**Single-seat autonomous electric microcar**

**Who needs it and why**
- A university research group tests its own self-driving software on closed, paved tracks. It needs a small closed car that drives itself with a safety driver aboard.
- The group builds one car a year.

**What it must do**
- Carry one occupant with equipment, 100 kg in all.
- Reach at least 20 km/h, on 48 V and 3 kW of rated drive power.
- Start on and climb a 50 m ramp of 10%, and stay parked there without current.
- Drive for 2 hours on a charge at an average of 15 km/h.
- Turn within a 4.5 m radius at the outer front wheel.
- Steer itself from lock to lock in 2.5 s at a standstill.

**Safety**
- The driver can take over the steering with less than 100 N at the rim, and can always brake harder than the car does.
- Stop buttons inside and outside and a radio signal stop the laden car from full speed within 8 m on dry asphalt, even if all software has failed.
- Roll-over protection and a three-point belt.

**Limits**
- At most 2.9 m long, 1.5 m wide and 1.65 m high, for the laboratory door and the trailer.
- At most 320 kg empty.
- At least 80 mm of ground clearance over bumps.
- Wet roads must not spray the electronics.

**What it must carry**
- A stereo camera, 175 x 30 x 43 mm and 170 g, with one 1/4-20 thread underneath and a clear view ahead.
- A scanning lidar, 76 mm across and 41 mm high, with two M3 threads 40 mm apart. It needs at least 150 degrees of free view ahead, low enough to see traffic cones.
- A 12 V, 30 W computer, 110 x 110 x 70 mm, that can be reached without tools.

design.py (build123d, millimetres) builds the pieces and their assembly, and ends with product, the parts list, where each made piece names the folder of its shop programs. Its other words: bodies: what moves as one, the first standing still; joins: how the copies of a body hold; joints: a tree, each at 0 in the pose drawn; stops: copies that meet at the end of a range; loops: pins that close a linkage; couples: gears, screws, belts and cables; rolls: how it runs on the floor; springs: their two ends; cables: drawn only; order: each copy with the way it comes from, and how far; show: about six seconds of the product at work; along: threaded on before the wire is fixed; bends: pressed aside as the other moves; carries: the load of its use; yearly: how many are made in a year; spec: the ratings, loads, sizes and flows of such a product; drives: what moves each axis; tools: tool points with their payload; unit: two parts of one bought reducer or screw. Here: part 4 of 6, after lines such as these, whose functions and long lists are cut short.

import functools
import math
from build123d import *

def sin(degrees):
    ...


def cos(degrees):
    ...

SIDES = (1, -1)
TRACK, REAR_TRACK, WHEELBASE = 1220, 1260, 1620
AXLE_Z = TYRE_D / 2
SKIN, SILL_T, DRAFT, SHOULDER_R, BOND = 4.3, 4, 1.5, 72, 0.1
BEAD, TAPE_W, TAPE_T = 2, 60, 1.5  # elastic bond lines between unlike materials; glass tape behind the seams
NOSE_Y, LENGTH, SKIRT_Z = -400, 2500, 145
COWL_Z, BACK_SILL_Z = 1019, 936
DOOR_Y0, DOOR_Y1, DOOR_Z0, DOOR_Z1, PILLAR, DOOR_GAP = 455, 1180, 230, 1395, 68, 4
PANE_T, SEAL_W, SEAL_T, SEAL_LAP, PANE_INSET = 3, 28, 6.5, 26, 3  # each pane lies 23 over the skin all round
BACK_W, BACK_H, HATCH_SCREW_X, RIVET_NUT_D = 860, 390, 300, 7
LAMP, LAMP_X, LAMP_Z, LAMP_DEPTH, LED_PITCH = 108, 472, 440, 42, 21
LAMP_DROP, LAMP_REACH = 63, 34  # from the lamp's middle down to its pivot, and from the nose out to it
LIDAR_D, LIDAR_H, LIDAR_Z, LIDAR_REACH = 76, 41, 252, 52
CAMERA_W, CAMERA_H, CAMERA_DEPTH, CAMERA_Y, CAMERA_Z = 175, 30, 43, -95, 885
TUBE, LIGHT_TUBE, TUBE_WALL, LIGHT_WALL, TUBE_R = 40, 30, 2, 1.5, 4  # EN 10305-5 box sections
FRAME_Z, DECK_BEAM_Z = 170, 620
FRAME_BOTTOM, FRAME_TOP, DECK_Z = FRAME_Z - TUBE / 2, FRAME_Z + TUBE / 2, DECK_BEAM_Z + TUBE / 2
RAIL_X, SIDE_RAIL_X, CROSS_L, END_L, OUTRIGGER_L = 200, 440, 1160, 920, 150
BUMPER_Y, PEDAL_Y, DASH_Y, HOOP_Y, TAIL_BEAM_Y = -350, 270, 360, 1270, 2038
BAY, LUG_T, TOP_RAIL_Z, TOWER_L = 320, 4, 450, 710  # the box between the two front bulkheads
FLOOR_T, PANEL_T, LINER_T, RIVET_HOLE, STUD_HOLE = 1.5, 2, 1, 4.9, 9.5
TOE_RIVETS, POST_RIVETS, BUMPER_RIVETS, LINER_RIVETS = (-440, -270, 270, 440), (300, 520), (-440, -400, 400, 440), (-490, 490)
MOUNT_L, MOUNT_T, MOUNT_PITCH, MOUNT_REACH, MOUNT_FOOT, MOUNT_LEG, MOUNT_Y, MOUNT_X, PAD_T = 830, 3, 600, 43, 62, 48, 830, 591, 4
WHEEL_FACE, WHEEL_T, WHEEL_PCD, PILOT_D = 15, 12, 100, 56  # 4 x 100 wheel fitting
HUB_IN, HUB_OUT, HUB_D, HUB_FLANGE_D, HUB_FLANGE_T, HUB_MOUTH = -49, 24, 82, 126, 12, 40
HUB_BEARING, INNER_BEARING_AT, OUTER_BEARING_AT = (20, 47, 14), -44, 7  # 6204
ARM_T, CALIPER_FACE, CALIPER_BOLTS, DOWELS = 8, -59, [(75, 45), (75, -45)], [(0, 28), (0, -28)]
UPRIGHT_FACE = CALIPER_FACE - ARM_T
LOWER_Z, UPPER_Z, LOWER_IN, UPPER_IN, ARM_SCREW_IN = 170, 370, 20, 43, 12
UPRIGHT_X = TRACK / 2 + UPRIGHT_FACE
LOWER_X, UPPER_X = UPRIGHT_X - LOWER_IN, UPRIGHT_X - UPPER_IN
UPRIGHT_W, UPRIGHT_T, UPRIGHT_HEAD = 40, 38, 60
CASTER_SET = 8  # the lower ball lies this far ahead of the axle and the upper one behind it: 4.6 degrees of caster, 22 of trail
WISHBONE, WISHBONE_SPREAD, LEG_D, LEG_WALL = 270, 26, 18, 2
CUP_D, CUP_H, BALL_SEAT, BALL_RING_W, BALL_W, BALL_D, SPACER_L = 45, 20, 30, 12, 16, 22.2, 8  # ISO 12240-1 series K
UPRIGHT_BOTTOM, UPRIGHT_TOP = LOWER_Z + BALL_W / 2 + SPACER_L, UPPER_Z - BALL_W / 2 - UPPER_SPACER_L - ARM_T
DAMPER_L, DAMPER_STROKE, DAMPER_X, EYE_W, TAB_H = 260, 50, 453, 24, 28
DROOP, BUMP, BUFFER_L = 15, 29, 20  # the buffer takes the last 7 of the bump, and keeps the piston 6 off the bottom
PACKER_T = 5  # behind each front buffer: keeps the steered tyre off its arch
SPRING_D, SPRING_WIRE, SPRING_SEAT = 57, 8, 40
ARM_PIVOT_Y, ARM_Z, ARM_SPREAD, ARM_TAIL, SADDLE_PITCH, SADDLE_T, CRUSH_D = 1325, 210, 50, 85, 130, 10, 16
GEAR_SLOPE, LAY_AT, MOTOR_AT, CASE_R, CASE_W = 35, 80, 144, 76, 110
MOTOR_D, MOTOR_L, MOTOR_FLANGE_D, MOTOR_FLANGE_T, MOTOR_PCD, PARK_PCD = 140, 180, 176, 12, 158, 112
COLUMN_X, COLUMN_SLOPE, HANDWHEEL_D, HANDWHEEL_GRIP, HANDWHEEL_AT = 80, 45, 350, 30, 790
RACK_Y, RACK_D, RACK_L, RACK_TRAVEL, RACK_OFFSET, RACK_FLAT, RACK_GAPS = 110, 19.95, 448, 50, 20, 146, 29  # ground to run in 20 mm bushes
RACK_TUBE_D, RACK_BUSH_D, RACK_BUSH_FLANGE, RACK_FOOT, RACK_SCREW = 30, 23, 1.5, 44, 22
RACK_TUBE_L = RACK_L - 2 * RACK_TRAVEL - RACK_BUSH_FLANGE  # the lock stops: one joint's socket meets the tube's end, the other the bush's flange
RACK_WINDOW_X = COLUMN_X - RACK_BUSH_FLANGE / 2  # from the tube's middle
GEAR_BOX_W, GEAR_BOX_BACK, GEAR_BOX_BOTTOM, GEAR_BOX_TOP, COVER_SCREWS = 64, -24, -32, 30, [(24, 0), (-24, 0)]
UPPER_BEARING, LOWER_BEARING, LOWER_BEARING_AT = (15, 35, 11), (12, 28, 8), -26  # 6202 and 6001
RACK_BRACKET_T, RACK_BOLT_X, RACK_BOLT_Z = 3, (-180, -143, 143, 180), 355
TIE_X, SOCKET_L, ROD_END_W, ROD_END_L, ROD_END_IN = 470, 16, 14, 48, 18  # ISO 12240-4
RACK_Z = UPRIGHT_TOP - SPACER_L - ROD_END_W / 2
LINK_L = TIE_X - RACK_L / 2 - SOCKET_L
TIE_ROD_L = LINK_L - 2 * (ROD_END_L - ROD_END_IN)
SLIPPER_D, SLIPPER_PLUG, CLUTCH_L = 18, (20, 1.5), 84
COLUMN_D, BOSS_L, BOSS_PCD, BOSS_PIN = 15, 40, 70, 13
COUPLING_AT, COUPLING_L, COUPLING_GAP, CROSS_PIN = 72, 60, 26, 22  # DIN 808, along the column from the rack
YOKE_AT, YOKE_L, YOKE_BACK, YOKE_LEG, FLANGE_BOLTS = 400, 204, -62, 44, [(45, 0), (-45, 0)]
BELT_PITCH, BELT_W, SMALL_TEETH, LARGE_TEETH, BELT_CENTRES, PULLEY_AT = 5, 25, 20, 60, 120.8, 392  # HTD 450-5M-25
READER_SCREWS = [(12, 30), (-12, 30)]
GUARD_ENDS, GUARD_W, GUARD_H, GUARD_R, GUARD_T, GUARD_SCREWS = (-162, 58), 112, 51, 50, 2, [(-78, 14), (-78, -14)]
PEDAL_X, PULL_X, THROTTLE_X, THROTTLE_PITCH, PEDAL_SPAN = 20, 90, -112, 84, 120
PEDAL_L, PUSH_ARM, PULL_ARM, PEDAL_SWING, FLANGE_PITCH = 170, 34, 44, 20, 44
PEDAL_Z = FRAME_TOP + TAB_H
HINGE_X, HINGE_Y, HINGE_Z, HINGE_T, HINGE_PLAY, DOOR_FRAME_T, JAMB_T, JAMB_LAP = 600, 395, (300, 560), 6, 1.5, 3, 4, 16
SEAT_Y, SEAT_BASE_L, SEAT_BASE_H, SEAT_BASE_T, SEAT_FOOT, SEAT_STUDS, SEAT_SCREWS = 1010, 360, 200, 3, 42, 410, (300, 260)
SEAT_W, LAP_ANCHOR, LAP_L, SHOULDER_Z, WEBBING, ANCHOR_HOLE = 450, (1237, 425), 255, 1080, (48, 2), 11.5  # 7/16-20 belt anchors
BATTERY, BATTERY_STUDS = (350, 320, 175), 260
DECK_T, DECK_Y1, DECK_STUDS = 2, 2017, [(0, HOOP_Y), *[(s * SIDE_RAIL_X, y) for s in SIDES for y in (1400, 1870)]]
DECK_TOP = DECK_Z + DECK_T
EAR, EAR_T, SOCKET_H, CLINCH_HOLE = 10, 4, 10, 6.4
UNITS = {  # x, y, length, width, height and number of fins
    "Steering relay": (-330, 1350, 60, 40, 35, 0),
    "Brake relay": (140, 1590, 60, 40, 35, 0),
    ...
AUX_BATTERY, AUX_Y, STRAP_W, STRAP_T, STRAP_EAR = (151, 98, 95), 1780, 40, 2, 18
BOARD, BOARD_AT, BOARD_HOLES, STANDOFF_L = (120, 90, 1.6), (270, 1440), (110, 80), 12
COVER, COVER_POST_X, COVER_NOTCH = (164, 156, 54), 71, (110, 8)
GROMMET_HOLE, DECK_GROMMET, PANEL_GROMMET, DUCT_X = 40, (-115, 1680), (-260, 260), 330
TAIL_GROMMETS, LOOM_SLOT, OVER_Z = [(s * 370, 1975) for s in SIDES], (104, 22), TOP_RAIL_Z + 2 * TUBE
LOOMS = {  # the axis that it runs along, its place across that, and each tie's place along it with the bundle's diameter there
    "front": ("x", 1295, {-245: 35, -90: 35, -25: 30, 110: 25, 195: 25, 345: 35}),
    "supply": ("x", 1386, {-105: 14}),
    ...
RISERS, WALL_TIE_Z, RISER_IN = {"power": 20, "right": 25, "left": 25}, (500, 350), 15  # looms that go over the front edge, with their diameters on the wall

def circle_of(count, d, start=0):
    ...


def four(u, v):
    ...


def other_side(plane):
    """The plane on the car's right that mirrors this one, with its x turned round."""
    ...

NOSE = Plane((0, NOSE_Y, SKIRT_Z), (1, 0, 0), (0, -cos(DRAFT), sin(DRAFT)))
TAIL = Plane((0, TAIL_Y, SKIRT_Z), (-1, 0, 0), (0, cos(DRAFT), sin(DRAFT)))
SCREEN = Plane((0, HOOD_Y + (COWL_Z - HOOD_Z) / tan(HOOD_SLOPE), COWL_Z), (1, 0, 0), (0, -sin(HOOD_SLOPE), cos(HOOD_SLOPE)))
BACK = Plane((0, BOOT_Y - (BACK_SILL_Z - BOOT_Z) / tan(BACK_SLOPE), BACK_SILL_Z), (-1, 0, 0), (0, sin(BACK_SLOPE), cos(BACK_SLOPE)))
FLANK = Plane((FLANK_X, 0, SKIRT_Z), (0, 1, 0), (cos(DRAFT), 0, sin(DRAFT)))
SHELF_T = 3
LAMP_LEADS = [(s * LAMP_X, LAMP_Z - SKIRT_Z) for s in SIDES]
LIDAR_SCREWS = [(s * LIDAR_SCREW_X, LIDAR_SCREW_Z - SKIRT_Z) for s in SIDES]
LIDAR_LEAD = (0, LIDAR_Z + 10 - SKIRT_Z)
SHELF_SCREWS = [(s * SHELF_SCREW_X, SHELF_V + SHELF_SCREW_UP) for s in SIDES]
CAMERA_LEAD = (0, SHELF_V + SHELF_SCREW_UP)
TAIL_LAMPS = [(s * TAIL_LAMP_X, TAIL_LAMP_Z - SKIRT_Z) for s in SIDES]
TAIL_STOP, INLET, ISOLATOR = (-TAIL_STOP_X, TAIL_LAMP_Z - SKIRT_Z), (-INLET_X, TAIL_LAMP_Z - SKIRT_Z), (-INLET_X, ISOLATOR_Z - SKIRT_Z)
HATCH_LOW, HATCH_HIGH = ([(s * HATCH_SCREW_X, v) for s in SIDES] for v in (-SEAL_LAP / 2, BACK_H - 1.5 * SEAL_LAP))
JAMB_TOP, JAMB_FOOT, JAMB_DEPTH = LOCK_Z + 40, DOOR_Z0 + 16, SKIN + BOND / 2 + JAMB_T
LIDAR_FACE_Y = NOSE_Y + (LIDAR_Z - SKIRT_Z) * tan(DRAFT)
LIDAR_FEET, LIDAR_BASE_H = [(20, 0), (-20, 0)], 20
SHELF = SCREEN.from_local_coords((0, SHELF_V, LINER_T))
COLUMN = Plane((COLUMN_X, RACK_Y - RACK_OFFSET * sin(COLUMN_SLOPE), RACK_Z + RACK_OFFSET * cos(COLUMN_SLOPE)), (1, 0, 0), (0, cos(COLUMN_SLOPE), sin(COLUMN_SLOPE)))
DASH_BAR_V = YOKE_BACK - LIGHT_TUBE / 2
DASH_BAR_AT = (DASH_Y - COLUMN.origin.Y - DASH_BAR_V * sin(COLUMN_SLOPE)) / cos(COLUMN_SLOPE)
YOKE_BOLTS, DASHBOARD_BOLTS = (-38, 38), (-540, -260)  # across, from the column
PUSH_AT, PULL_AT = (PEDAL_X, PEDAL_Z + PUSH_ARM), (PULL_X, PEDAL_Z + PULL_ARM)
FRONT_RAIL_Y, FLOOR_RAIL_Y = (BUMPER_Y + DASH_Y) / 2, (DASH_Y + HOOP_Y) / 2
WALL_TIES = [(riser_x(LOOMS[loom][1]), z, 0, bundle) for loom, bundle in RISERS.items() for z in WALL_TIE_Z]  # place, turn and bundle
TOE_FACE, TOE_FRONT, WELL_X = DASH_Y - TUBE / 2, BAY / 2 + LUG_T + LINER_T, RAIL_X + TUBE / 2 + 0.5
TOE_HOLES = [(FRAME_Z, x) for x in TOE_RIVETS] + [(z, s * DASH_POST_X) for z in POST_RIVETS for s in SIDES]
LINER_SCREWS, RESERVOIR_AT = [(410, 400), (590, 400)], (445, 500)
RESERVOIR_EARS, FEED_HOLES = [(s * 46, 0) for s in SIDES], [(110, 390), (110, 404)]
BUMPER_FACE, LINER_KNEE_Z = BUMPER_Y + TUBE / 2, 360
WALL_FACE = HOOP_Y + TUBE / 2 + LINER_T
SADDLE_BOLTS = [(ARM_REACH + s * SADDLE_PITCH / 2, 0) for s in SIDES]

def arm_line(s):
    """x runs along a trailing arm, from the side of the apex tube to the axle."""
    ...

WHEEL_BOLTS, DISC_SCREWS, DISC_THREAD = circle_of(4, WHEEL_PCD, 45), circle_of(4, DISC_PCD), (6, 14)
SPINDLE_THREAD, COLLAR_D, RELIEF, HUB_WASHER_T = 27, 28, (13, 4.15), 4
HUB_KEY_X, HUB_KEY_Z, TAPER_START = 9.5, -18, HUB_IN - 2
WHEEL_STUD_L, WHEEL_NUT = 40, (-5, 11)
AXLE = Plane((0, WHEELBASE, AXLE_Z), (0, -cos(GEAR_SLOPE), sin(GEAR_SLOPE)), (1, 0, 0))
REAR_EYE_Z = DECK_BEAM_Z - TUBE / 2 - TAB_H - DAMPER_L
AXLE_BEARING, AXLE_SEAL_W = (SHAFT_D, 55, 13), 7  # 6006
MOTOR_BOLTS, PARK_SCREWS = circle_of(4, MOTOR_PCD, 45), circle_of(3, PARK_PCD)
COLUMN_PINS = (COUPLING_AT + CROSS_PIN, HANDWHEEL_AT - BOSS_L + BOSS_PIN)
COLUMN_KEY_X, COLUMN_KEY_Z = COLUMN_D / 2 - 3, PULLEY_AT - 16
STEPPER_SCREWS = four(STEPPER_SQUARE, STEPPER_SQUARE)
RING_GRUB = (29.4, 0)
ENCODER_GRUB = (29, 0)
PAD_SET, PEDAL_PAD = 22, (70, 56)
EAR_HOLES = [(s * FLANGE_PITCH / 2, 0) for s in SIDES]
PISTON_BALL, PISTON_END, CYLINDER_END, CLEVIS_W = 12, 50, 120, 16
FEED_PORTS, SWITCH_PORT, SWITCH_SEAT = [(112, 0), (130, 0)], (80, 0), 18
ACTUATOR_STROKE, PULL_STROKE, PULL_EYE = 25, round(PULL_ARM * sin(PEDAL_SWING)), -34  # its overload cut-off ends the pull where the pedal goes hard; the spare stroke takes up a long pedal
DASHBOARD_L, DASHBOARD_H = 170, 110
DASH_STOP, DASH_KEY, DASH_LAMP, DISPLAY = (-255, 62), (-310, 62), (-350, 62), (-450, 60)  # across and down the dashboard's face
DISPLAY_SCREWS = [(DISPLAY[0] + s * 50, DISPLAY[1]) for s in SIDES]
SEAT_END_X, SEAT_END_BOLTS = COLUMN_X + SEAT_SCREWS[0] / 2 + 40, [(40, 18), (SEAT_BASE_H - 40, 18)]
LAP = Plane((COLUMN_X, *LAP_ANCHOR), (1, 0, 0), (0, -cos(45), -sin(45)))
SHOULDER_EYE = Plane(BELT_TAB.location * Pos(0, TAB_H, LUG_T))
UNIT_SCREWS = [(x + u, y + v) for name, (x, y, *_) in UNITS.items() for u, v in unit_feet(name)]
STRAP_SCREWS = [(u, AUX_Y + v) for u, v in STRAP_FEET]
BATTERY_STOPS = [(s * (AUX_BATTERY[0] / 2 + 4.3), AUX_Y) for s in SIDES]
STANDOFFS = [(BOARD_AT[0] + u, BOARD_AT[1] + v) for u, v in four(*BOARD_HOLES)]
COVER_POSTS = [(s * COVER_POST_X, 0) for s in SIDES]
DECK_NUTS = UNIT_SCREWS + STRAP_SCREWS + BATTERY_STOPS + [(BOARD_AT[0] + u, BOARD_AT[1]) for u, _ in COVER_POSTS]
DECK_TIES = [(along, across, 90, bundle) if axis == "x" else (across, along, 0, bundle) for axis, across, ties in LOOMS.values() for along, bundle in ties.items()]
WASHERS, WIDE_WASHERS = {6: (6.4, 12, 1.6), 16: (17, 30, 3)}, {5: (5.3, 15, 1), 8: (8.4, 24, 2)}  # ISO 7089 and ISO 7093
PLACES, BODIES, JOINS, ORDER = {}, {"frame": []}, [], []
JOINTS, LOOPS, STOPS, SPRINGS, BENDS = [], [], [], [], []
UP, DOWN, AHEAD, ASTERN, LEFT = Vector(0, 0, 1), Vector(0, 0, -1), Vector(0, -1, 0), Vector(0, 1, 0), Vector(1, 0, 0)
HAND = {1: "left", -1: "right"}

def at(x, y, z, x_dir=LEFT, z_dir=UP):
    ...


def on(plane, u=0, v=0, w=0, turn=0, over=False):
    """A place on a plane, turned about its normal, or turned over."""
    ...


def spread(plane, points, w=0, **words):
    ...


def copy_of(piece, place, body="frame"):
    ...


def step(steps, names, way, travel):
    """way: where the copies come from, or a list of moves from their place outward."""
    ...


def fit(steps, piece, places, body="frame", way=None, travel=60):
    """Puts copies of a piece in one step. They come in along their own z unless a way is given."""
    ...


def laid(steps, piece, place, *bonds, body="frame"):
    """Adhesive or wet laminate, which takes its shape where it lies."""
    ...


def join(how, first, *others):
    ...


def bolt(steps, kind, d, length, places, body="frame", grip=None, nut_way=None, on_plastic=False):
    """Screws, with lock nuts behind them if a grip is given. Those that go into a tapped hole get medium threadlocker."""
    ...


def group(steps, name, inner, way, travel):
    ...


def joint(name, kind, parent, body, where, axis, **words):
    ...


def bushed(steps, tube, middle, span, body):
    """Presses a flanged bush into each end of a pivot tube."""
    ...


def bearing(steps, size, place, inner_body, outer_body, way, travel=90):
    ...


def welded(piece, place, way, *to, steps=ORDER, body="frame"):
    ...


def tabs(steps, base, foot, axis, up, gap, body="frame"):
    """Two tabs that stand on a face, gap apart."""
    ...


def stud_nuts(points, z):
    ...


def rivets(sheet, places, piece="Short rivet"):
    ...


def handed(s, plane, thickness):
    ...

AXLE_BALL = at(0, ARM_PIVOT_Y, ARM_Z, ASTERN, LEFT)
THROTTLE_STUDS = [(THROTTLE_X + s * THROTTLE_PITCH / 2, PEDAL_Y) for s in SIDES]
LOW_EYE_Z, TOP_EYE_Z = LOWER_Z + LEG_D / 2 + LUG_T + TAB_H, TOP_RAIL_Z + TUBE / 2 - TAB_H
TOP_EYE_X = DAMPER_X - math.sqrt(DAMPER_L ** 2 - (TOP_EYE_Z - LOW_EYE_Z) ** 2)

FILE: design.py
def coil_over(name, body, axis, low, high, way, packed=False, **words):
    """Hangs a damper on its two balls between a body and the frame. Gives the pairs that end its droop and its bump."""
    along, case, piston_rod, eyes = Plane(low, axis, high - low), name + " damper", name + " damper rod", ((low, body), (high, "frame"))
    cap = on(along, w=DAMPER_L - SPRING_SEAT - 8)
    packers = [copy_of("Bump packer", cap, piston_rod)] if packed else []
    tube, piston, spring, buffer, *_ = step(ORDER, [
        copy_of("Damper body", along, case), copy_of("Damper rod", along, piston_rod), copy_of("Damper spring", on(along, w=SPRING_SEAT), case),
        copy_of("Bump rubber", on(cap, w=-PACKER_T * len(packers)), piston_rod), *packers, *[copy_of("Damper ball", Plane(eye, z_dir=axis), holder) for eye, holder in eyes]], way, 300)
    for eye, holder in eyes:
        bolt(ORDER, "Hex bolt", 10, 45, [Plane(eye + axis * (EYE_W / 2 + LUG_T), z_dir=axis)], holder, EYE_W + 2 * LUG_T)
    joint(name + " damper eye", "ball", "frame", piston_rod, high, along.z_dir)
    joint(case, "slide", piston_rod, case, low, along.z_dir, **words)
    LOOPS.append({"between": [case, body], "at": low, "axis": axis, "type": "ball"})
    SPRINGS.append({"copy": spring, "from": [case, on(along, w=SPRING_SEAT).origin], "to": [piston_rod, on(along, w=DAMPER_L - SPRING_SEAT).origin]})
    BENDS.append([buffer, tube])
    return [tube, piston], [tube, buffer]


def swing(pivot, low, high):
    """The angles of an arm at which its damper is fully out and fully in."""
    a, b = (low - pivot).length, (high - pivot).length
    angles = [math.degrees(math.acos((a * a + b * b - (DAMPER_L + more) ** 2) / (2 * a * b))) for more in (0, DROOP, PACKER_T - BUMP)]
    return [round(angles[0] - angle, 2) for angle in angles[1:]]


def end_stops(name, ends, pairs):
    STOPS.extend({"joint": name, "at": end, "between": pair} for end, pair in zip(ends, pairs))


def rod_end(steps, eye, body, holder):
    """Screws an eye with its jam nut into a tie rod."""
    end_steps = []
    name, _ = step(end_steps, [copy_of("Rod end", eye, body), copy_of("Rod end ball", eye, holder)], eye.z_dir, 40)
    fit(end_steps, "Jam nut M10", Plane(on(eye, ROD_END_IN - ROD_END_L).origin, z_dir=eye.x_dir), body, -eye.x_dir)
    group(steps, name.lower(), end_steps, eye.x_dir, 40)


def build_rack():
    steps, pinion_steps = [], []
    axis = Plane((0, RACK_Y, RACK_Z), -COLUMN.y_dir, LEFT)
    tube = fit(steps, "Rack tube", on(COLUMN, -RACK_WINDOW_X, RACK_OFFSET))
    housing = fit(steps, "Pinion housing", COLUMN, way=LEFT, travel=150)
    join("glue", tube, housing, fit(steps, "Rack guide", on(COLUMN, -2 * COLUMN_X), way=-LEFT, travel=150))  # retaining compound
    join("press", fit(steps, "Rack bush", on(axis, w=(RACK_BUSH_FLANGE - RACK_TUBE_L) / 2, over=True)), tube)
    lower = bearing(steps, 6001, on(COLUMN, w=LOWER_BEARING_AT), "column", "frame", COLUMN.z_dir)
    fit(steps, "Rack", axis, "rack", travel=RACK_L)
    pinion = fit(pinion_steps, "Pinion", on(COLUMN, turn=90), "column")
    for inner, outer in (lower, bearing(pinion_steps, 6202, on(COLUMN, w=GEAR_BOX_TOP - UPPER_BEARING[2]), "column", "frame", COLUMN.z_dir)):
        join("press", inner, pinion)
        join("press", outer, housing)
    group(steps, "pinion", pinion_steps, COLUMN.z_dir, 80)
    fit(steps, "Pinion cover", on(COLUMN, w=GEAR_BOX_TOP))
    bolt(steps, "Cap screw", 5, 12, spread(COLUMN, COVER_SCREWS, GEAR_BOX_TOP + RACK_BRACKET_T))
    behind = Plane(on(COLUMN, 0, RACK_OFFSET).origin, LEFT, COLUMN.y_dir)
    fit(steps, "Rack slipper", behind)
    fit(steps, "Slipper plug", on(behind, w=RACK_FOOT - RACK_OFFSET))
    fit(steps, "Rack bracket", at(0, RACK_Y, RACK_Z), way=COLUMN.y_dir)
    bolt(steps, "Cap screw", 6, 16, spread(Plane(on(COLUMN, -COLUMN_X, RACK_FOOT + RACK_BRACKET_T).origin, LEFT, COLUMN.y_dir), four(2 * COLUMN_X, 2 * RACK_SCREW)))
    for s in SIDES:
        end, rod_body = on(axis, over=s < 0), HAND[s] + " tie rod"
        ball = on(end, w=RACK_L / 2 + SOCKET_L)
        socket, _ = step(steps, [copy_of("Axial joint socket", on(end, w=RACK_L / 2), "rack"), copy_of("Axial joint stud", ball, rod_body)], end.z_dir, 40)
        boot = fit(steps, "Bellows", end, travel=180)
        join("clamp", boot, tube)  # its other end is clipped to the socket and moves with the rack
        nut = fit(steps, "Jam nut M10", on(ball, w=ROD_END_L - ROD_END_IN - 5), rod_body)
        tie_rod = fit(steps, "Tie rod", on(ball, w=ROD_END_L - ROD_END_IN + TIE_ROD_L / 2), rod_body)
        BENDS.extend([boot, other] for other in (socket, nut, tie_rod))
        outer = at(s * TIE_X, RACK_Y, RACK_Z, LEFT * s)
        rod_end(steps, outer, rod_body, HAND[s] + " knuckle")
        joint(rod_body, "ball", "rack", rod_body, ball.origin, ball.z_dir)
        LOOPS.append({"between": [rod_body, HAND[s] + " knuckle"], "at": outer.origin, "axis": UP, "type": "ball"})
    group(ORDER, "steering rack", steps, LEFT, 900)
    bolt(ORDER, "Cap screw", 6, 16, spread(at(0, BAY / 2 + LUG_T, RACK_BOLT_Z, LEFT, ASTERN), [(x, 0) for x in RACK_BOLT_X]), grip=LUG_T + RACK_BRACKET_T)


def ball_joint(steps, cup, ball, body, holder):
    race, _ = step(steps, [copy_of("Ball race", ball, body), copy_of("Ball", ball, holder)], -ball.z_dir, 40)
    join("press", race, cup)
    fit(steps, "Cup circlip", on(ball, w=-BALL_RING_W / 2 - 1.2), body, -ball.z_dir, 20)


def build_wishbone(s, level):
    body, out = f"{HAND[s]} {level} wishbone", LEFT * s
    x, y, z = (LOWER_X, -CASTER_SET, LOWER_Z) if level == "lower" else (UPPER_X, CASTER_SET, UPPER_Z)
    steps, ball, pivot = [], at(s * x, y, z), at(s * (x - WISHBONE), 0, z, LEFT, ASTERN)
    tube = fit(steps, "Wishbone sleeve", on(pivot, w=y), body)
    legs = [welded("Wishbone leg", at(s * x, y, z, (-s * cos(WISHBONE_SPREAD), -s * k * sin(WISHBONE_SPREAD), 0), UP * k), out, tube, steps=steps, body=body) for k in SIDES]
    cup = welded("Ball cup", ball, out, *legs, steps=steps, body=body)
    if level == "lower":
        gusset = welded("Wishbone gusset", at(s * DAMPER_X, y, z + LEG_D / 2, out), UP, *legs, steps=steps, body=body)
        tabs(steps, gusset, (s * DAMPER_X, 0, LOW_EYE_Z - TAB_H), ASTERN, UP, EYE_W, body)
    bushed(steps, tube, on(pivot, w=y), BAY - 2 * CASTER_SET, body)
    ball_joint(steps, cup, ball, body, HAND[s] + " knuckle")
    fit(steps, "Wishbone pin", pivot, travel=BAY + 10)
    fit(steps, "Caster spacer", on(on(pivot, over=y > 0), w=BAY / 2 - 2 * CASTER_SET))
    group(ORDER, body, steps, out, 300)
    for k in SIDES:
        bolt(ORDER, "Cap screw", 10, 20, [on(pivot, w=k * (BAY / 2 + LUG_T), over=k < 0)])
    return pivot.origin


def studded_hub(steps, piece, wheel, body):
    hub = fit(steps, piece, wheel, body)
    join("press", hub, *fit(steps, "Wheel stud", spread(wheel, WHEEL_BOLTS, WHEEL_FACE - HUB_FLANGE_T), body, -wheel.z_dir, WHEEL_STUD_L + 20))
    return hub


def brake_disc(steps, wheel, body):
    fit(steps, "Brake disc", on(wheel, w=HUB_IN), body, -wheel.z_dir)
    bolt(steps, "Button screw", 6, 16, spread(wheel, DISC_SCREWS, HUB_IN, over=True), body)


def caliper(steps, piece, wheel, body):
    fit(steps, piece, wheel, body, AHEAD, 80)
    bolt(steps, "Cap screw", 8, 16, spread(wheel, CALIPER_BOLTS, UPRIGHT_FACE, over=True), body)


def wheel_plane(s, end):
    return at(s * TRACK / 2, 0, AXLE_Z, AHEAD, LEFT * s) if end == "front" else at(s * REAR_TRACK / 2, WHEELBASE, AXLE_Z, AHEAD, LEFT * s)


def build_front_corner(s):
    hand, out, wheel = HAND[s], LEFT * s, wheel_plane(s, "front")
    knuckle, hub_body, lower, upper = hand + " knuckle", hand + " front wheel", hand + " lower wishbone", hand + " upper wishbone"
    pivot = build_wishbone(s, "lower")
    upper_pivot, eyes = build_wishbone(s, "upper"), (Vector(s * DAMPER_X, 0, LOW_EYE_Z), Vector(s * TOP_EYE_X, 0, TOP_EYE_Z))
    end_stops(hand + " front suspension", swing(pivot, *eyes), coil_over(hand + " front", lower, AHEAD * s, *eyes, [out * -75, out * 110 + DOWN * 440], packed=True))
    joint(hand + " front suspension", "hinge", "frame", lower, pivot, AHEAD * s, range=swing(pivot, *eyes))
    joint(upper, "hinge", "frame", upper, upper_pivot, AHEAD * s)
    steps, hub_steps = [], []
    upright = fit(steps, "Upright" if s > 0 else "Right upright", at(s * UPRIGHT_X, 0, AXLE_Z, out), knuckle)
    join("press", upright, *fit(steps, "Dowel", spread(wheel, DOWELS, CALIPER_FACE - 20), knuckle))
    fit(steps, "Caliper plate", on(wheel, w=UPRIGHT_FACE), knuckle)
    fit(steps, "Spindle", wheel, knuckle, travel=90)
    fit(steps, "Washer M16", on(wheel, w=UPRIGHT_FACE - UPRIGHT_T, over=True), knuckle)
    fit(steps, "Lock nut M16", on(wheel, w=UPRIGHT_FACE - UPRIGHT_T - 3, over=True), knuckle)
    fit(steps, "Steering arm", handed(s, at(UPPER_X, 0, UPRIGHT_TOP), ARM_T), knuckle, UP)
    bolt(steps, "Button screw", 10, 25, [at(s * (UPRIGHT_X - ARM_SCREW_IN), 0, UPRIGHT_TOP + ARM_T, ASTERN)], knuckle)
    hub = studded_hub(hub_steps, "Front hub", wheel, hub_body)
    for w, way in ((OUTER_BEARING_AT, out), (INNER_BEARING_AT, -out)):
        inner, outer = bearing(hub_steps, 6204, on(wheel, w=w), knuckle, hub_body, way)
        join("press", outer, hub)
        if w == OUTER_BEARING_AT:
            fit(hub_steps, "Bearing spacer", on(wheel, w=INNER_BEARING_AT + HUB_BEARING[2]), knuckle, -out, 90)
    brake_disc(hub_steps, wheel, hub_body)
    group(steps, hand + " front hub", hub_steps, out, 120)
    fit(steps, "Hub washer", on(wheel, w=OUTER_BEARING_AT + HUB_BEARING[2]), knuckle)
    fit(steps, "Lock nut M16", on(wheel, w=OUTER_BEARING_AT + HUB_BEARING[2] + HUB_WASHER_T), knuckle)
    caliper(steps, "Caliper", wheel, knuckle)
    low, high = at(s * LOWER_X, -CASTER_SET, LOWER_Z), at(s * UPPER_X, CASTER_SET, UPPER_Z, LEFT, DOWN)
    for ball, piece in ((low, "Ball spacer"), (high, "Upper ball spacer")):
        fit(ORDER, piece, on(ball, w=BALL_W / 2), knuckle, travel=20)
    group(ORDER, knuckle, steps, out, 200)
    for ball, length in ((low, 45), (high, 65)):
        bolt(ORDER, "Cap screw", 12, length, [on(ball, w=-BALL_W / 2, over=True)], knuckle)
    fit(ORDER, "Rod end spacer", at(s * TIE_X, RACK_Y, RACK_Z + ROD_END_W / 2), knuckle, ASTERN, 40)
    bolt(ORDER, "Cap screw", 10, 45, [at(s * TIE_X, RACK_Y, RACK_Z - ROD_END_W / 2, LEFT, DOWN)], knuckle, ROD_END_W + SPACER_L + ARM_T)
    joint(hand + " kingpin", "ball", lower, knuckle, low.origin, (high.origin - low.origin).normalized())
    LOOPS.append({"between": [upper, knuckle], "at": high.origin, "axis": UP, "type": "ball"})
    joint(hub_body, "hinge", knuckle, hub_body, wheel.origin, LEFT)


MOTOR = on(AXLE, MOTOR_AT, 0, CASE_W / 2)


def build_axle_arms(axle_steps, body):
    steps = []
    apex = fit(steps, "Apex tube", at(0, ARM_PIVOT_Y, ARM_Z, ASTERN), body)
    for s in SIDES:
        arm = welded("Trailing arm", on(arm_line(s), over=s < 0), LEFT * s, apex, steps=steps, body=body)
        for place in spread(arm_line(s), SADDLE_BOLTS, -TUBE / 2):
            welded("Crush tube", place, UP, arm, steps=steps, body=body)  # dressed flush
    ball_joint(steps, welded("Ball cup", AXLE_BALL, AHEAD, apex, steps=steps, body=body), AXLE_BALL, body, "frame")
    group(axle_steps, "trailing arms", steps, DOWN, 100)
    bolt(axle_steps, "Hex bolt", 10, 65, [p for s in SIDES for p in spread(arm_line(s), SADDLE_BOLTS, -TUBE / 2, over=True)], body, TUBE + SADDLE_T)


def build_radius_link(axle):
    steps, body = [], "radius link"
    ends = ((on(AXLE_BALL, 0, 0, -SIDE_RAIL_X, turn=180), "frame"), (on(AXLE_BALL, LINK_L, 0, -SIDE_RAIL_X), axle))
    fit(steps, "Tie rod", at(-SIDE_RAIL_X, ARM_PIVOT_Y + LINK_L / 2, ARM_Z, LEFT, ASTERN), body)
    for eye, holder in ends:
        rod_end(steps, eye, body, holder)
    group(ORDER, body, steps, DOWN, 100)
    for eye, holder in ends:
        fit(ORDER, "Link spacer", [on(eye, w=s * ROD_END_W / 2, over=s < 0) for s in SIDES], holder, DOWN)
        bolt(ORDER, "Hex bolt", 10, 65, [on(eye, w=-TUBE / 2 - LUG_T, over=True)], holder, TUBE + 2 * LUG_T)
    joint(body, "ball", "frame", body, ends[0][0].origin, ASTERN)
    LOOPS.append({"between": [body, axle], "at": ends[1][0].origin, "axis": LEFT, "type": "ball"})


def build_rear_axle():
    steps, axle = [], "rear axle"
    joint("rear suspension", "ball", "frame", axle, AXLE_BALL.origin, LEFT)
    unit = [copy_of("Axle housing", AXLE, axle), copy_of("Differential", AXLE, "differential"),
            copy_of("Lay shaft", on(AXLE, LAY_AT), "lay shaft"), copy_of("Input shaft", on(AXLE, MOTOR_AT), "motor rotor")]
    for s in SIDES:
        wheel, body = wheel_plane(s, "rear"), HAND[s] + " rear wheel"
        seat = on(wheel, w=CALIPER_FACE - AXLE_SEAL_W - AXLE_BEARING[2] - 1)
        unit += [copy_of("Half shaft", wheel, body), copy_of("Axle bearing inner ring", seat, body), copy_of("Axle bearing outer ring", seat, axle),
                 copy_of("Axle seal", on(wheel, w=CALIPER_FACE - AXLE_SEAL_W), axle)]
        joint(body, "hinge", axle, body, wheel.origin, LEFT)
    step(steps, unit, UP, 60)
    build_axle_arms(steps, axle)
    step(steps, [copy_of("Motor stator", MOTOR, axle), copy_of("Motor rotor", MOTOR, "motor rotor")], LEFT, 40)
    bolt(steps, "Cap screw", 8, 25, spread(MOTOR, MOTOR_BOLTS, MOTOR_FLANGE_T), axle)
    step(steps, [copy_of("Spring brake", on(MOTOR, w=MOTOR_L), axle), copy_of("Spring brake disc", on(MOTOR, w=MOTOR_L), "motor rotor")], LEFT, 40)
    bolt(steps, "Cap screw", 6, 16, spread(MOTOR, PARK_SCREWS, MOTOR_L + 6), axle)
    for name, body, u in (("traction", "differential", 0), ("lay shaft", "lay shaft", LAY_AT), ("motor rotor", "motor rotor", MOTOR_AT)):
        joint(name, "hinge", axle, body, on(AXLE, u).origin, LEFT)
    for s in SIDES:
        wheel, body, hub_steps = wheel_plane(s, "rear"), HAND[s] + " rear wheel", []
        fit(steps, "Hub key", on(wheel, HUB_KEY_X, 0, HUB_KEY_Z), body, AHEAD, 20)
        studded_hub(hub_steps, "Rear hub", wheel, body)
        brake_disc(hub_steps, wheel, body)
        group(steps, HAND[s] + " rear hub", hub_steps, wheel.z_dir, 120)
        fit(steps, "Cone washer", on(wheel, w=WHEEL_FACE), body)
        fit(steps, "Lock nut M16", on(wheel, w=WHEEL_FACE + HUB_WASHER_T), body)
        caliper(steps, "Rear caliper", wheel, axle)
        fit(steps, "Ball spacer", on(AXLE_BALL, w=s * BALL_W / 2, over=s < 0), travel=20)
    group(ORDER, axle, steps, DOWN, 400)
    fork = BALL_W + 2 * (SPACER_L + LUG_T)
    bolt(ORDER, "Cap screw", 12, 55, [on(AXLE_BALL, w=fork / 2)], grip=fork)
    build_radius_link(axle)
    for s in SIDES:
        eye, stroke = Vector(s * SIDE_RAIL_X, WHEELBASE, REAR_EYE_Z), [-DROOP, BUMP]
        end_stops(HAND[s] + " rear damper", stroke, coil_over(HAND[s] + " rear", axle, LEFT, eye, eye + UP * DAMPER_L, ASTERN, range=stroke))


MASTER, ACTUATOR = (at(x, BAY / 2, z, LEFT, AHEAD) for x, z in (PUSH_AT, PULL_AT))


def build_pedals():
    _, _, _, spring = step(ORDER, [copy_of("Master cylinder", MASTER), copy_of("Master piston", MASTER, "master piston"), copy_of("Pushrod", on(MASTER, w=PISTON_BALL), "pushrod"),
                                   copy_of("Master spring", on(MASTER, w=PISTON_END))], AHEAD, 130)
    step(ORDER, [copy_of("Brake actuator", ACTUATOR), copy_of("Brake actuator rod", ACTUATOR, "brake actuator")], AHEAD, 60)
    bolt(ORDER, "Cap screw", 6, 16, [p for unit in (MASTER, ACTUATOR) for p in spread(unit, EAR_HOLES, -LUG_T, over=True)])
    steps, body = [], "brake pedal"
    pivot = at((PEDAL_X + PULL_X) / 2, PEDAL_Y, PEDAL_Z, ASTERN, LEFT)
    tube = fit(steps, "Pedal sleeve", pivot, body)
    lever = welded("Brake pedal", at(PEDAL_X - ARM_T / 2, PEDAL_Y, PEDAL_Z, ASTERN, LEFT), -LEFT, tube, steps=steps, body=body)
    welded("Pull lever", at(PULL_X - LUG_T / 2, PEDAL_Y, PEDAL_Z, ASTERN, LEFT), LEFT, tube, steps=steps, body=body)
    tread = at(PEDAL_X, PEDAL_Y + PAD_SET, PEDAL_Z + PEDAL_L, LEFT, ASTERN)
    join("glue", welded("Pedal pad", tread, ASTERN, lever, steps=steps, body=body), fit(steps, "Tread switch", on(tread, w=LUG_T), body))  # self-adhesive
    bushed(steps, tube, pivot, PEDAL_SPAN, body)
    fit(steps, "Pedal pin", pivot, travel=PEDAL_SPAN + 10)
    group(ORDER, body, steps, [ASTERN * 250, UP * 700], 0)
    for s in SIDES:
        bolt(ORDER, "Cap screw", 10, 20, [on(pivot, w=s * (PEDAL_SPAN / 2 + LUG_T), over=s < 0)])
    pin = Vector(PEDAL_X, PEDAL_Y, PEDAL_Z + PUSH_ARM)
    fit(ORDER, "Clevis screw", Plane(pin + LEFT * (CLEVIS_W / 2), z_dir=-LEFT), "pushrod", travel=32)
    fit(ORDER, "Lock nut M6", Plane(pin + LEFT * (CLEVIS_W / 2), z_dir=LEFT), "pushrod", travel=15)
    throttle = at(THROTTLE_X, PEDAL_Y, FRAME_TOP)
    step(ORDER, [copy_of("Throttle base", throttle), copy_of("Throttle pedal", on(throttle, w=TAB_H), "accelerator")], UP, 60)
    stud_nuts(THROTTLE_STUDS, FRAME_TOP + 4)
    joint("brake actuator", "slide", "frame", "brake actuator", ACTUATOR.origin, AHEAD, range=[0, PULL_STROKE])
    joint(body, "hinge", "frame", body, pivot.origin, LEFT)
    joint("pushrod", "hinge", body, "pushrod", pin, LEFT)
    joint("master piston", "slide", "frame", "master piston", on(MASTER, w=PISTON_BALL).origin, AHEAD)
    joint("accelerator", "hinge", "frame", "accelerator", (THROTTLE_X, PEDAL_Y, PEDAL_Z), LEFT, range=[0, PEDAL_SWING], holds_by="hand")  # the unit's own spring returns it
    LOOPS.append({"between": ["pushrod", "master piston"], "at": on(MASTER, w=PISTON_BALL).origin, "axis": LEFT})
    SPRINGS.append({"copy": spring, "from": ["master piston", on(MASTER, w=PISTON_END).origin], "to": ["frame", on(MASTER, w=CYLINDER_END).origin]})


BRAKE_SWITCH = Plane(on(MASTER, 0, SWITCH_SEAT, SWITCH_PORT[0]).origin, LEFT, UP)
RESERVOIR = at(RESERVOIR_AT[0], TOE_FACE, RESERVOIR_AT[1], -LEFT, ASTERN)


def build_front_housings():
    """Their edges get a bead of seam sealer once the shell is on."""
    fit(ORDER, "Brake switch", BRAKE_SWITCH, travel=20)
    face = at(0, TOE_FACE - LINER_T, 0, LEFT, AHEAD)
    rivets(fit(ORDER, "Toe board", at(0, 0, 0, UP, ASTERN), way=UP, travel=620), spread(face, [(x, z) for z, x in TOE_HOLES]))
    fit(ORDER, "Loom grommet", spread(face, [(s * DUCT_X, OVER_Z) for s in SIDES], -LINER_T), travel=20)
    fit(ORDER, "Brake reservoir", RESERVOIR)
    bolt(ORDER, "Button screw", 5, 12, spread(RESERVOIR, RESERVOIR_EARS, 3), grip=3 + LINER_T)
    for s in SIDES:
        liner = fit(ORDER, HAND[s].capitalize() + " front liner", Plane.XY, way=LEFT * s, travel=300)
        rivets(liner, [at(x, BUMPER_FACE + LINER_T, FRAME_Z, LEFT, ASTERN) for x in BUMPER_RIVETS if x * s > 0], "Liner rivet")
        bolt(ORDER, "Button screw", 5, 12, spread(face, [(s * x, z) for x, z in LINER_SCREWS], LINER_T), grip=2 * LINER_T)


CLUTCH, DASHBOARD = on(COLUMN, -BELT_CENTRES, 0, YOKE_AT + LUG_T), on(COLUMN, 0, DASH_BAR_V - LIGHT_TUBE / 2, DASH_BAR_AT)
STEPPER, ENCODER = on(CLUTCH, w=CLUTCH_L), on(COLUMN, w=YOKE_AT + YOKE_L)


def cross_pin(steps, w, hub):
    join("press", fit(steps, "Spring pin", Plane(on(COLUMN, w=w).origin, z_dir=LEFT), "column", travel=32), hub)


def grub_screw(steps, hub, shaft, w, body):
    fit(steps, "Set screw M5x8", Plane(on(hub, 0, shaft / 2 + 8, w).origin, z_dir=hub.y_dir), body, travel=14)

def build_column():
    steps, up, top = [], COLUMN.z_dir, YOKE_AT + YOKE_L
    fit(steps, "Column yoke", on(COLUMN, w=YOKE_AT))
    seats = [on(COLUMN, w=YOKE_AT + LUG_T), on(COLUMN, w=top - LUG_T, turn=180, over=True)]
    for seat in seats:
        step(steps, [copy_of("Flange bearing", seat), copy_of("Flange bearing ring", seat, "column")], COLUMN.y_dir, 100)
        bolt(steps, "Hex bolt", 10, 30, spread(seat, FLANGE_BOLTS, -LUG_T, over=True), grip=LUG_T + 12)
    drive_steps = []
    for case, shaft, place in (("Steering clutch", "Clutch shaft", CLUTCH), ("Steering motor", "Steering motor shaft", STEPPER)):
        step(drive_steps, [copy_of(case, place), copy_of(shaft, place, "steering motor")], up, 80)
    for place in spread(STEPPER, STEPPER_SCREWS, -6, over=True):  # each goes in from the side, between the clutch's coil and its flange
        fit(drive_steps, "Hex bolt M5x12", place, way=[up * -13, (place.origin - on(STEPPER, w=-6).origin) * 3])
    group(steps, "steering drive", drive_steps, up, 220)
    bolt(steps, "Hex bolt", 5, 12, spread(CLUTCH, STEPPER_SCREWS, -LUG_T, over=True))  # a spanner reaches them past the belt
    fit(steps, "Column", COLUMN, "column", travel=560)
    for seat in seats:
        grub_screw(steps, seat, COLUMN_D, RING_GRUB[0], "column")
    fit(steps, "Column key", on(COLUMN, COLUMN_KEY_X, 0, COLUMN_KEY_Z), "column", LEFT, 20)
    wheels = [("Column pulley", on(COLUMN, w=PULLEY_AT, over=True), "column", COLUMN_D), ("Motor pulley", on(COLUMN, -BELT_CENTRES, 0, PULLEY_AT, over=True), "steering motor", 12)]
    for piece, place, body, shaft in wheels:
        fit(steps, piece, place, body, travel=PULLEY_AT)
        grub_screw(steps, place, shaft, 4, body)
    # The endless belt slides on together with both pulleys, and the motor's slots tension it
    steps.append({"put": [copy_of("Steering belt", on(COLUMN, w=PULLEY_AT - 10.5 - BELT_W))], "in_place": "wound"})
    fit(steps, "Belt guard", on(COLUMN, w=YOKE_AT), way=-up, travel=YOKE_AT)
    fit(steps, "Washer M6", spread(COLUMN, GUARD_SCREWS, YOKE_AT - GUARD_H, over=True))
    bolt(steps, "Cap screw", 6, 65, spread(COLUMN, GUARD_SCREWS, YOKE_AT - GUARD_H - WASHERS[6][2], over=True), grip=WASHERS[6][2] + GUARD_H + LUG_T, nut_way=[up * 12, COLUMN.y_dir * 200])
    step(steps, [copy_of("Encoder reader", ENCODER), copy_of("Encoder ring", ENCODER, "column")], up, 200)
    grub_screw(steps, ENCODER, COLUMN_D, ENCODER_GRUB[0], "column")
    bolt(steps, "Cap screw", 3, 5, spread(ENCODER, READER_SCREWS, 1))
    coupling = fit(steps, "Coupling", on(COLUMN, w=COUPLING_AT - COUPLING_L / 2), "column", -up)
    cross_pin(steps, COLUMN_PINS[0], coupling)
    cross_pin(steps, COLUMN_PINS[1], fit(steps, "Wheel boss", on(COLUMN, w=HANDWHEEL_AT), "column"))
    group(ORDER, "steering column", steps, up, 500)
    cross_pin(ORDER, COUPLING_AT - CROSS_PIN, coupling)
    bar = Plane(DASHBOARD.origin, LEFT, -COLUMN.y_dir)
    bolt(ORDER, "Hex bolt", 8, 45, spread(bar, [(x, 0) for x in YOKE_BOLTS]), grip=LIGHT_TUBE + LUG_T, nut_way=[COLUMN.y_dir * 32, LEFT * 700])
    fit(ORDER, "Steering wheel", on(COLUMN, w=HANDWHEEL_AT), "column")
    bolt(ORDER, "Button screw", 5, 16, spread(COLUMN, circle_of(6, BOSS_PCD), HANDWHEEL_AT + 4), "column")
    steps = []
    fit(steps, "Dashboard", DASHBOARD)
    for piece, place in (("Stop button", DASH_STOP), ("Key switch", DASH_KEY), ("Brake lamp", DASH_LAMP)):
        panel_part(steps, piece, on(DASHBOARD, *place, DASHBOARD_L), PANEL_T)
    fit(steps, "Display", on(DASHBOARD, *DISPLAY, DASHBOARD_L))
    bolt(steps, "Cap screw", 5, 12, spread(DASHBOARD, DISPLAY_SCREWS, DASHBOARD_L - PANEL_T, over=True))
    group(ORDER, "dashboard", steps, up, 100)
    bolt(ORDER, "Hex bolt", 8, 45, spread(bar, [(x, 0) for x in DASHBOARD_BOLTS], PANEL_T), grip=LIGHT_TUBE + PANEL_T, nut_way=[COLUMN.y_dir * 40, LEFT * -700])


def panel_part(steps, piece, place, wall, nut="Panel nut"):
    fit(steps, piece, place)
    fit(steps, nut, on(place, w=-wall, over=True), travel=45)


def cable_ties(steps, kind, sheet, face, ties):
    """Pushed into their holes open, and drawn tight once the leads lie in them."""
    for bundle in sorted({size for *_, size in ties}):
        for tie in fit(steps, f"{kind} {bundle}", [on(face, u, v, turn=turn) for u, v, turn, size in ties if size == bundle], travel=12):
            join("snap", tie, sheet)


def build_equipment():
    steps = []
    deck = fit(steps, "Deck", at(0, 0, DECK_Z))
    join("press", deck, *fit(steps, "Clinch nut", spread(Plane.XY, DECK_NUTS, DECK_Z, over=True), travel=10))
    join("press", deck, *fit(steps, "Standoff", spread(Plane.XY, STANDOFFS, DECK_Z), way=DOWN, travel=20))
    for name, (x, y, *_) in UNITS.items():
        fit(steps, name, at(x, y, DECK_TOP), travel=120)
    bolt(steps, "Cap screw", 5, 10, spread(Plane.XY, UNIT_SCREWS, DECK_TOP + EAR_T))
    bolt(steps, "Cap screw", 5, 6, spread(Plane.XY, BATTERY_STOPS, DECK_TOP))  # their heads stop the battery endwise
    fit(steps, "Computer battery", at(0, AUX_Y, DECK_TOP), travel=120)
    cushion = fit(steps, "Mount pad", at(0, AUX_Y, DECK_TOP + AUX_BATTERY[2]))
    join("glue", cushion, fit(steps, "Battery strap", at(0, AUX_Y, DECK_TOP), travel=120))
    bolt(steps, "Cap screw", 5, 8, spread(Plane.XY, STRAP_SCREWS, DECK_TOP + STRAP_T))
    fit(steps, "Grommet", spread(Plane.XY, [DECK_GROMMET, *TAIL_GROMMETS], DECK_Z), travel=20)
    cable_ties(steps, "Deck tie", deck, at(0, 0, DECK_TOP), DECK_TIES)
    fit(steps, "Control board", at(*BOARD_AT, DECK_Z + STANDOFF_L))
    bolt(steps, "Cap screw", 3, 8, spread(Plane.XY, STANDOFFS, DECK_Z + STANDOFF_L + BOARD[2]))
    hood = at(*BOARD_AT, DECK_TOP)
    fit(steps, "Board cover", hood)
    fit(steps, "Wide washer M5", spread(hood, COVER_POSTS, COVER[2]))
    bolt(steps, "Cap screw", 5, 60, spread(hood, COVER_POSTS, COVER[2] + WIDE_WASHERS[5][2]))
    group(ORDER, "equipment deck", steps, [UP * 25, AHEAD * 820, UP * 200], 0)
    stud_nuts(DECK_STUDS[:1], DECK_TOP)
    for s in SIDES:
        liner = fit(ORDER, HAND[s].capitalize() + " rear liner", Plane.XY, way=[UP * 20, LEFT * (300 * s)])
        rivets(liner, [at(s * LINER_RIVETS[1], WALL_FACE, z, LEFT, ASTERN) for z in (FRAME_Z, DECK_BEAM_Z)])
    stud_nuts(DECK_STUDS[1:], DECK_TOP + LINER_T)
    cable_ties(ORDER, "Wall tie", "Rear wall-1", at(0, WALL_FACE - LINER_T, 0, LEFT, AHEAD), WALL_TIES)
    for guard in fit(ORDER, "Edge guard", [at(LOOMS[loom][1], HOOP_Y - TUBE / 2, DECK_TOP) for loom in RISERS], travel=30):
        join("glue", guard, deck, "Hoop beam-1")  # self-adhesive
    for duct in fit(ORDER, "Cable duct", [at(s * DUCT_X, FLOOR_RAIL_Y, FRAME_BOTTOM) for s in SIDES]):
        join("glue", duct, "Floor-1")  # self-adhesive
    fit(ORDER, "Battery", at(0, SEAT_Y, FRAME_TOP), travel=300)
    stud_nuts([(x, SEAT_Y + y) for x, y in four(2 * RAIL_X, BATTERY_STUDS)], FRAME_TOP + 4)
    steps, seat = [], at(COLUMN_X, SEAT_Y, FRAME_TOP + SEAT_BASE_H)
    fit(steps, "Seat", seat)
    fit(steps, "Seat base", at(0, SEAT_Y, FRAME_TOP), way=DOWN)
    bolt(steps, "Cap screw", 8, 16, spread(seat, four(*SEAT_SCREWS), -SEAT_BASE_T, over=True))
    fit(steps, "Seat end", at(SEAT_END_X, SEAT_Y, FRAME_TOP, UP, -LEFT), way=LEFT)
    for s in SIDES:
        bolt(steps, "Button screw", 6, 16, [at(SEAT_END_X - w, SEAT_Y + s * SEAT_BASE_L / 2, FRAME_TOP + z, LEFT, ASTERN * s) for z, w in SEAT_END_BOLTS], grip=SEAT_BASE_T + PANEL_T)
    group(ORDER, "seat", steps, [UP * 25, AHEAD * 16, UP * 300], 0)
    stud_nuts([(x, SEAT_Y + y) for x, y in four(2 * RAIL_X, SEAT_STUDS)], FRAME_TOP + SEAT_BASE_T)
    fit(ORDER, "Seat belt", Plane.XY, way=AHEAD, travel=520)
    for eye in (*[Plane(on(LAP, s * SEAT_W / 2).origin, z_dir=LEFT * -s) for s in SIDES], on(SHOULDER_EYE, w=WEBBING[1])):
        fit(ORDER, "Anchor bolt", eye, way=[eye.z_dir * 24, DOWN * 100 + AHEAD * 28, LEFT * math.copysign(500, eye.origin.X)])
        fit(ORDER, "Anchor nut", on(eye, w=-WEBBING[1] - LUG_T, over=True), travel=18)


def flank(s):
    return FLANK if s > 0 else other_side(FLANK)


def glaze(steps, pane_piece, rubber_piece, face, *panels, body="frame", s=1):
    """The pane goes on from outside and lies over the skin, on a bead that is soft enough to let it grow."""
    outside = face if s > 0 else other_side(face)
    bead = laid(steps, pane_piece + " bead", handed(s, on(face, w=BEAD), -BEAD), *panels, body=body)
    glass = fit(steps, pane_piece, handed(s, on(face, w=BEAD + PANE_T), -PANE_T), body, outside.z_dir)
    join("glue", glass, bead, fit(steps, rubber_piece, outside, body))  # the rubber is self-adhesive


def build_shell():
    """The panels are lined up on battens, tacked with methacrylate and taped inside; the mounts are set from the frame's studs."""
    steps = []
    nose = fit(steps, "Nose", Plane.XY)
    sills = [fit(steps, "Sill", on(flank(s), s * (DOOR_Y0 + DOOR_Y1) / 2, (DOOR_Z0 - SKIRT_Z) / 2, -SKIN)) for s in SIDES]
    tail = fit(steps, "Tail", Plane.XY, way=ASTERN)
    rear_canopy, canopy = fit(steps, "Rear canopy", Plane.XY), fit(steps, "Canopy", Plane.XY)
    join("glue", nose, canopy, *sills)
    join("glue", tail, rear_canopy, *sills)
    join("glue", canopy, rear_canopy)
    laid(steps, "Roof tape", Plane.XY, canopy, rear_canopy)
    for s, sill in zip(SIDES, sills):
        hand = HAND[s].capitalize()
        laid(steps, hand + " pillar tape", Plane.XY, nose, canopy)
        laid(steps, hand + " quarter tape", Plane.XY, tail, rear_canopy)
        for y, panel in ((DOOR_Y0, nose), (DOOR_Y1, tail)):
            laid(steps, "Sill tape", on(flank(s), s * y, 0, -SKIN - TAPE_T), sill, panel)
        join("glue", fit(steps, hand + " door seal", Plane.XY, way=[LEFT * (-100 * s), DOWN * 1400]), nose, canopy, rear_canopy, tail)  # self-adhesive
    feet = []
    for face, u, z, panels in ((NOSE, 0, FRAME_TOP, [nose]), (TAIL, 0, DECK_Z, [tail]), *[(flank(s), s * MOUNT_Y, FRAME_TOP, [nose, sill, tail]) for s, sill in zip(SIDES, sills)]):
        inside = on(face, u, 0, -SKIN - BEAD).origin
        angle = Plane(inside + face.y_dir * ((z + PAD_T - inside.Z) / face.y_dir.Z), -face.x_dir, UP)
        join("glue", laid(steps, "Mount bead", Plane(angle.origin, face.x_dir, face.z_dir), *panels), fit(steps, "Body mount", angle, way=-angle.y_dir))
        for k in SIDES:
            hole = on(angle, k * MOUNT_PITCH / 2, -MOUNT_REACH).origin
            feet.append(min((p.position for p in PLACES["Weld stud"]), key=lambda p: (p - hole).length))
    glaze(steps, "Windscreen", "Windscreen rubber", SCREEN, nose, canopy)
    join("glue", fit(steps, "Rear window rubber", BACK), tail, rear_canopy)  # self-adhesive
    for places, panel in ((HATCH_LOW, tail), (HATCH_HIGH, rear_canopy)):
        for nut in fit(steps, "Rivet nut", spread(BACK, places), travel=20):
            join("stake", nut, panel)
    fit(steps, "Nose grommet", spread(NOSE, [LIDAR_LEAD, *LAMP_LEADS], -SKIN), travel=20)
    for s in SIDES:
        join("glue", fit(steps, "Door jamb", handed(s, on(FLANK, w=-JAMB_DEPTH), JAMB_T), way=[flank(s).z_dir * -100, DOWN * 900]), tail)
        lamp = on(NOSE, s * LAMP_X, LAMP_Z - SKIRT_Z)
        fit(steps, "Lamp stirrup", lamp)
        bolt(steps, "Cap screw", 8, 20, [on(lamp, 0, -LAMP_DROP, 3)], grip=3 + SKIN, on_plastic=True)
        step(steps, [copy_of(piece, lamp) for piece in ("Lamp housing", "Lamp reflector", "Lamp lens")], NOSE.z_dir, 80)
        bolt(steps, "Button screw", 5, 40, [Plane(on(lamp, s * 15, -LAMP_DROP, LAMP_REACH).origin, z_dir=LEFT * s)], grip=30)
    lidar_steps = []
    fit(lidar_steps, "Lidar bracket", at(0, LIDAR_FACE_Y, LIDAR_Z))
    step(lidar_steps, [copy_of("Lidar base", LIDAR), copy_of("Lidar head", LIDAR, "lidar head")], UP, 60)
    bolt(lidar_steps, "Cap screw", 3, 8, spread(LIDAR, LIDAR_FEET, -SHELF_T, over=True))
    group(steps, "lidar", lidar_steps, AHEAD, 60)
    bolt(steps, "Button screw", 5, 16, spread(NOSE, LIDAR_SCREWS, SHELF_T), grip=SHELF_T + SKIN, on_plastic=True)
    join("glue", fit(steps, "Camera plate", SCREEN), nose)  # acrylic tape
    fit(steps, "Camera shelf", Plane(SHELF, LEFT, UP))
    bolt(steps, "Button screw", 5, 16, spread(SCREEN, SHELF_SCREWS, LINER_T + SHELF_T), grip=SHELF_T + LINER_T + SKIN, on_plastic=True)
    fit(steps, "Camera grommet", on(SCREEN, *CAMERA_LEAD, -SKIN), travel=20)
    fit(steps, "Camera", at(0, CAMERA_Y, CAMERA_Z))
    fit(steps, "Tripod screw", at(0, CAMERA_Y, SHELF.Z, LEFT, DOWN), travel=12)
    fit(ORDER, "Mount pad", [Plane(p, LEFT, UP) for p in feet], travel=30)
    group(ORDER, "shell", steps, UP, 1400)
    for piece, z in (("Wide washer M8", 0), ("Lock nut M8", WIDE_WASHERS[8][2])):  # snug on the rubber pads, so that the mounts can creep in their slots
        places = [Plane(p + UP * (PAD_T + MOUNT_T + z), LEFT, UP) for p in feet]
        fit(ORDER, piece, places[:2], way=[UP * 22, ASTERN * 100, DOWN * 200])
        fit(ORDER, piece, places[2:4], way=[UP * 22, AHEAD * 25, UP * 800])
        fit(ORDER, piece, places[4:], travel=22)
    for place in TAIL_LAMPS:
        panel_part(ORDER, "Tail lamp", on(TAIL, *place), SKIN, "Tail lamp nut")
    for piece, place in (("Stop button", TAIL_STOP), ("Charge socket", INLET), ("Isolator", ISOLATOR)):
        panel_part(ORDER, piece, on(TAIL, *place), SKIN)
    joint("lidar", "hinge", "frame", "lidar head", on(LIDAR, w=LIDAR_BASE_H).origin, UP)


LIDAR = at(0, LIDAR_FACE_Y - LIDAR_REACH, LIDAR_Z)


def through_hatch(place, *moves):
    """After the first moves, the way out over the seat and through the open hatch."""
    here = sum(moves, place.origin)
    return [*moves, ASTERN * (MOUNT_Y - here.Y), UP * (BACK_SILL_Z + BACK_H / 2 - here.Z), LEFT * -here.X, ASTERN * 1400]
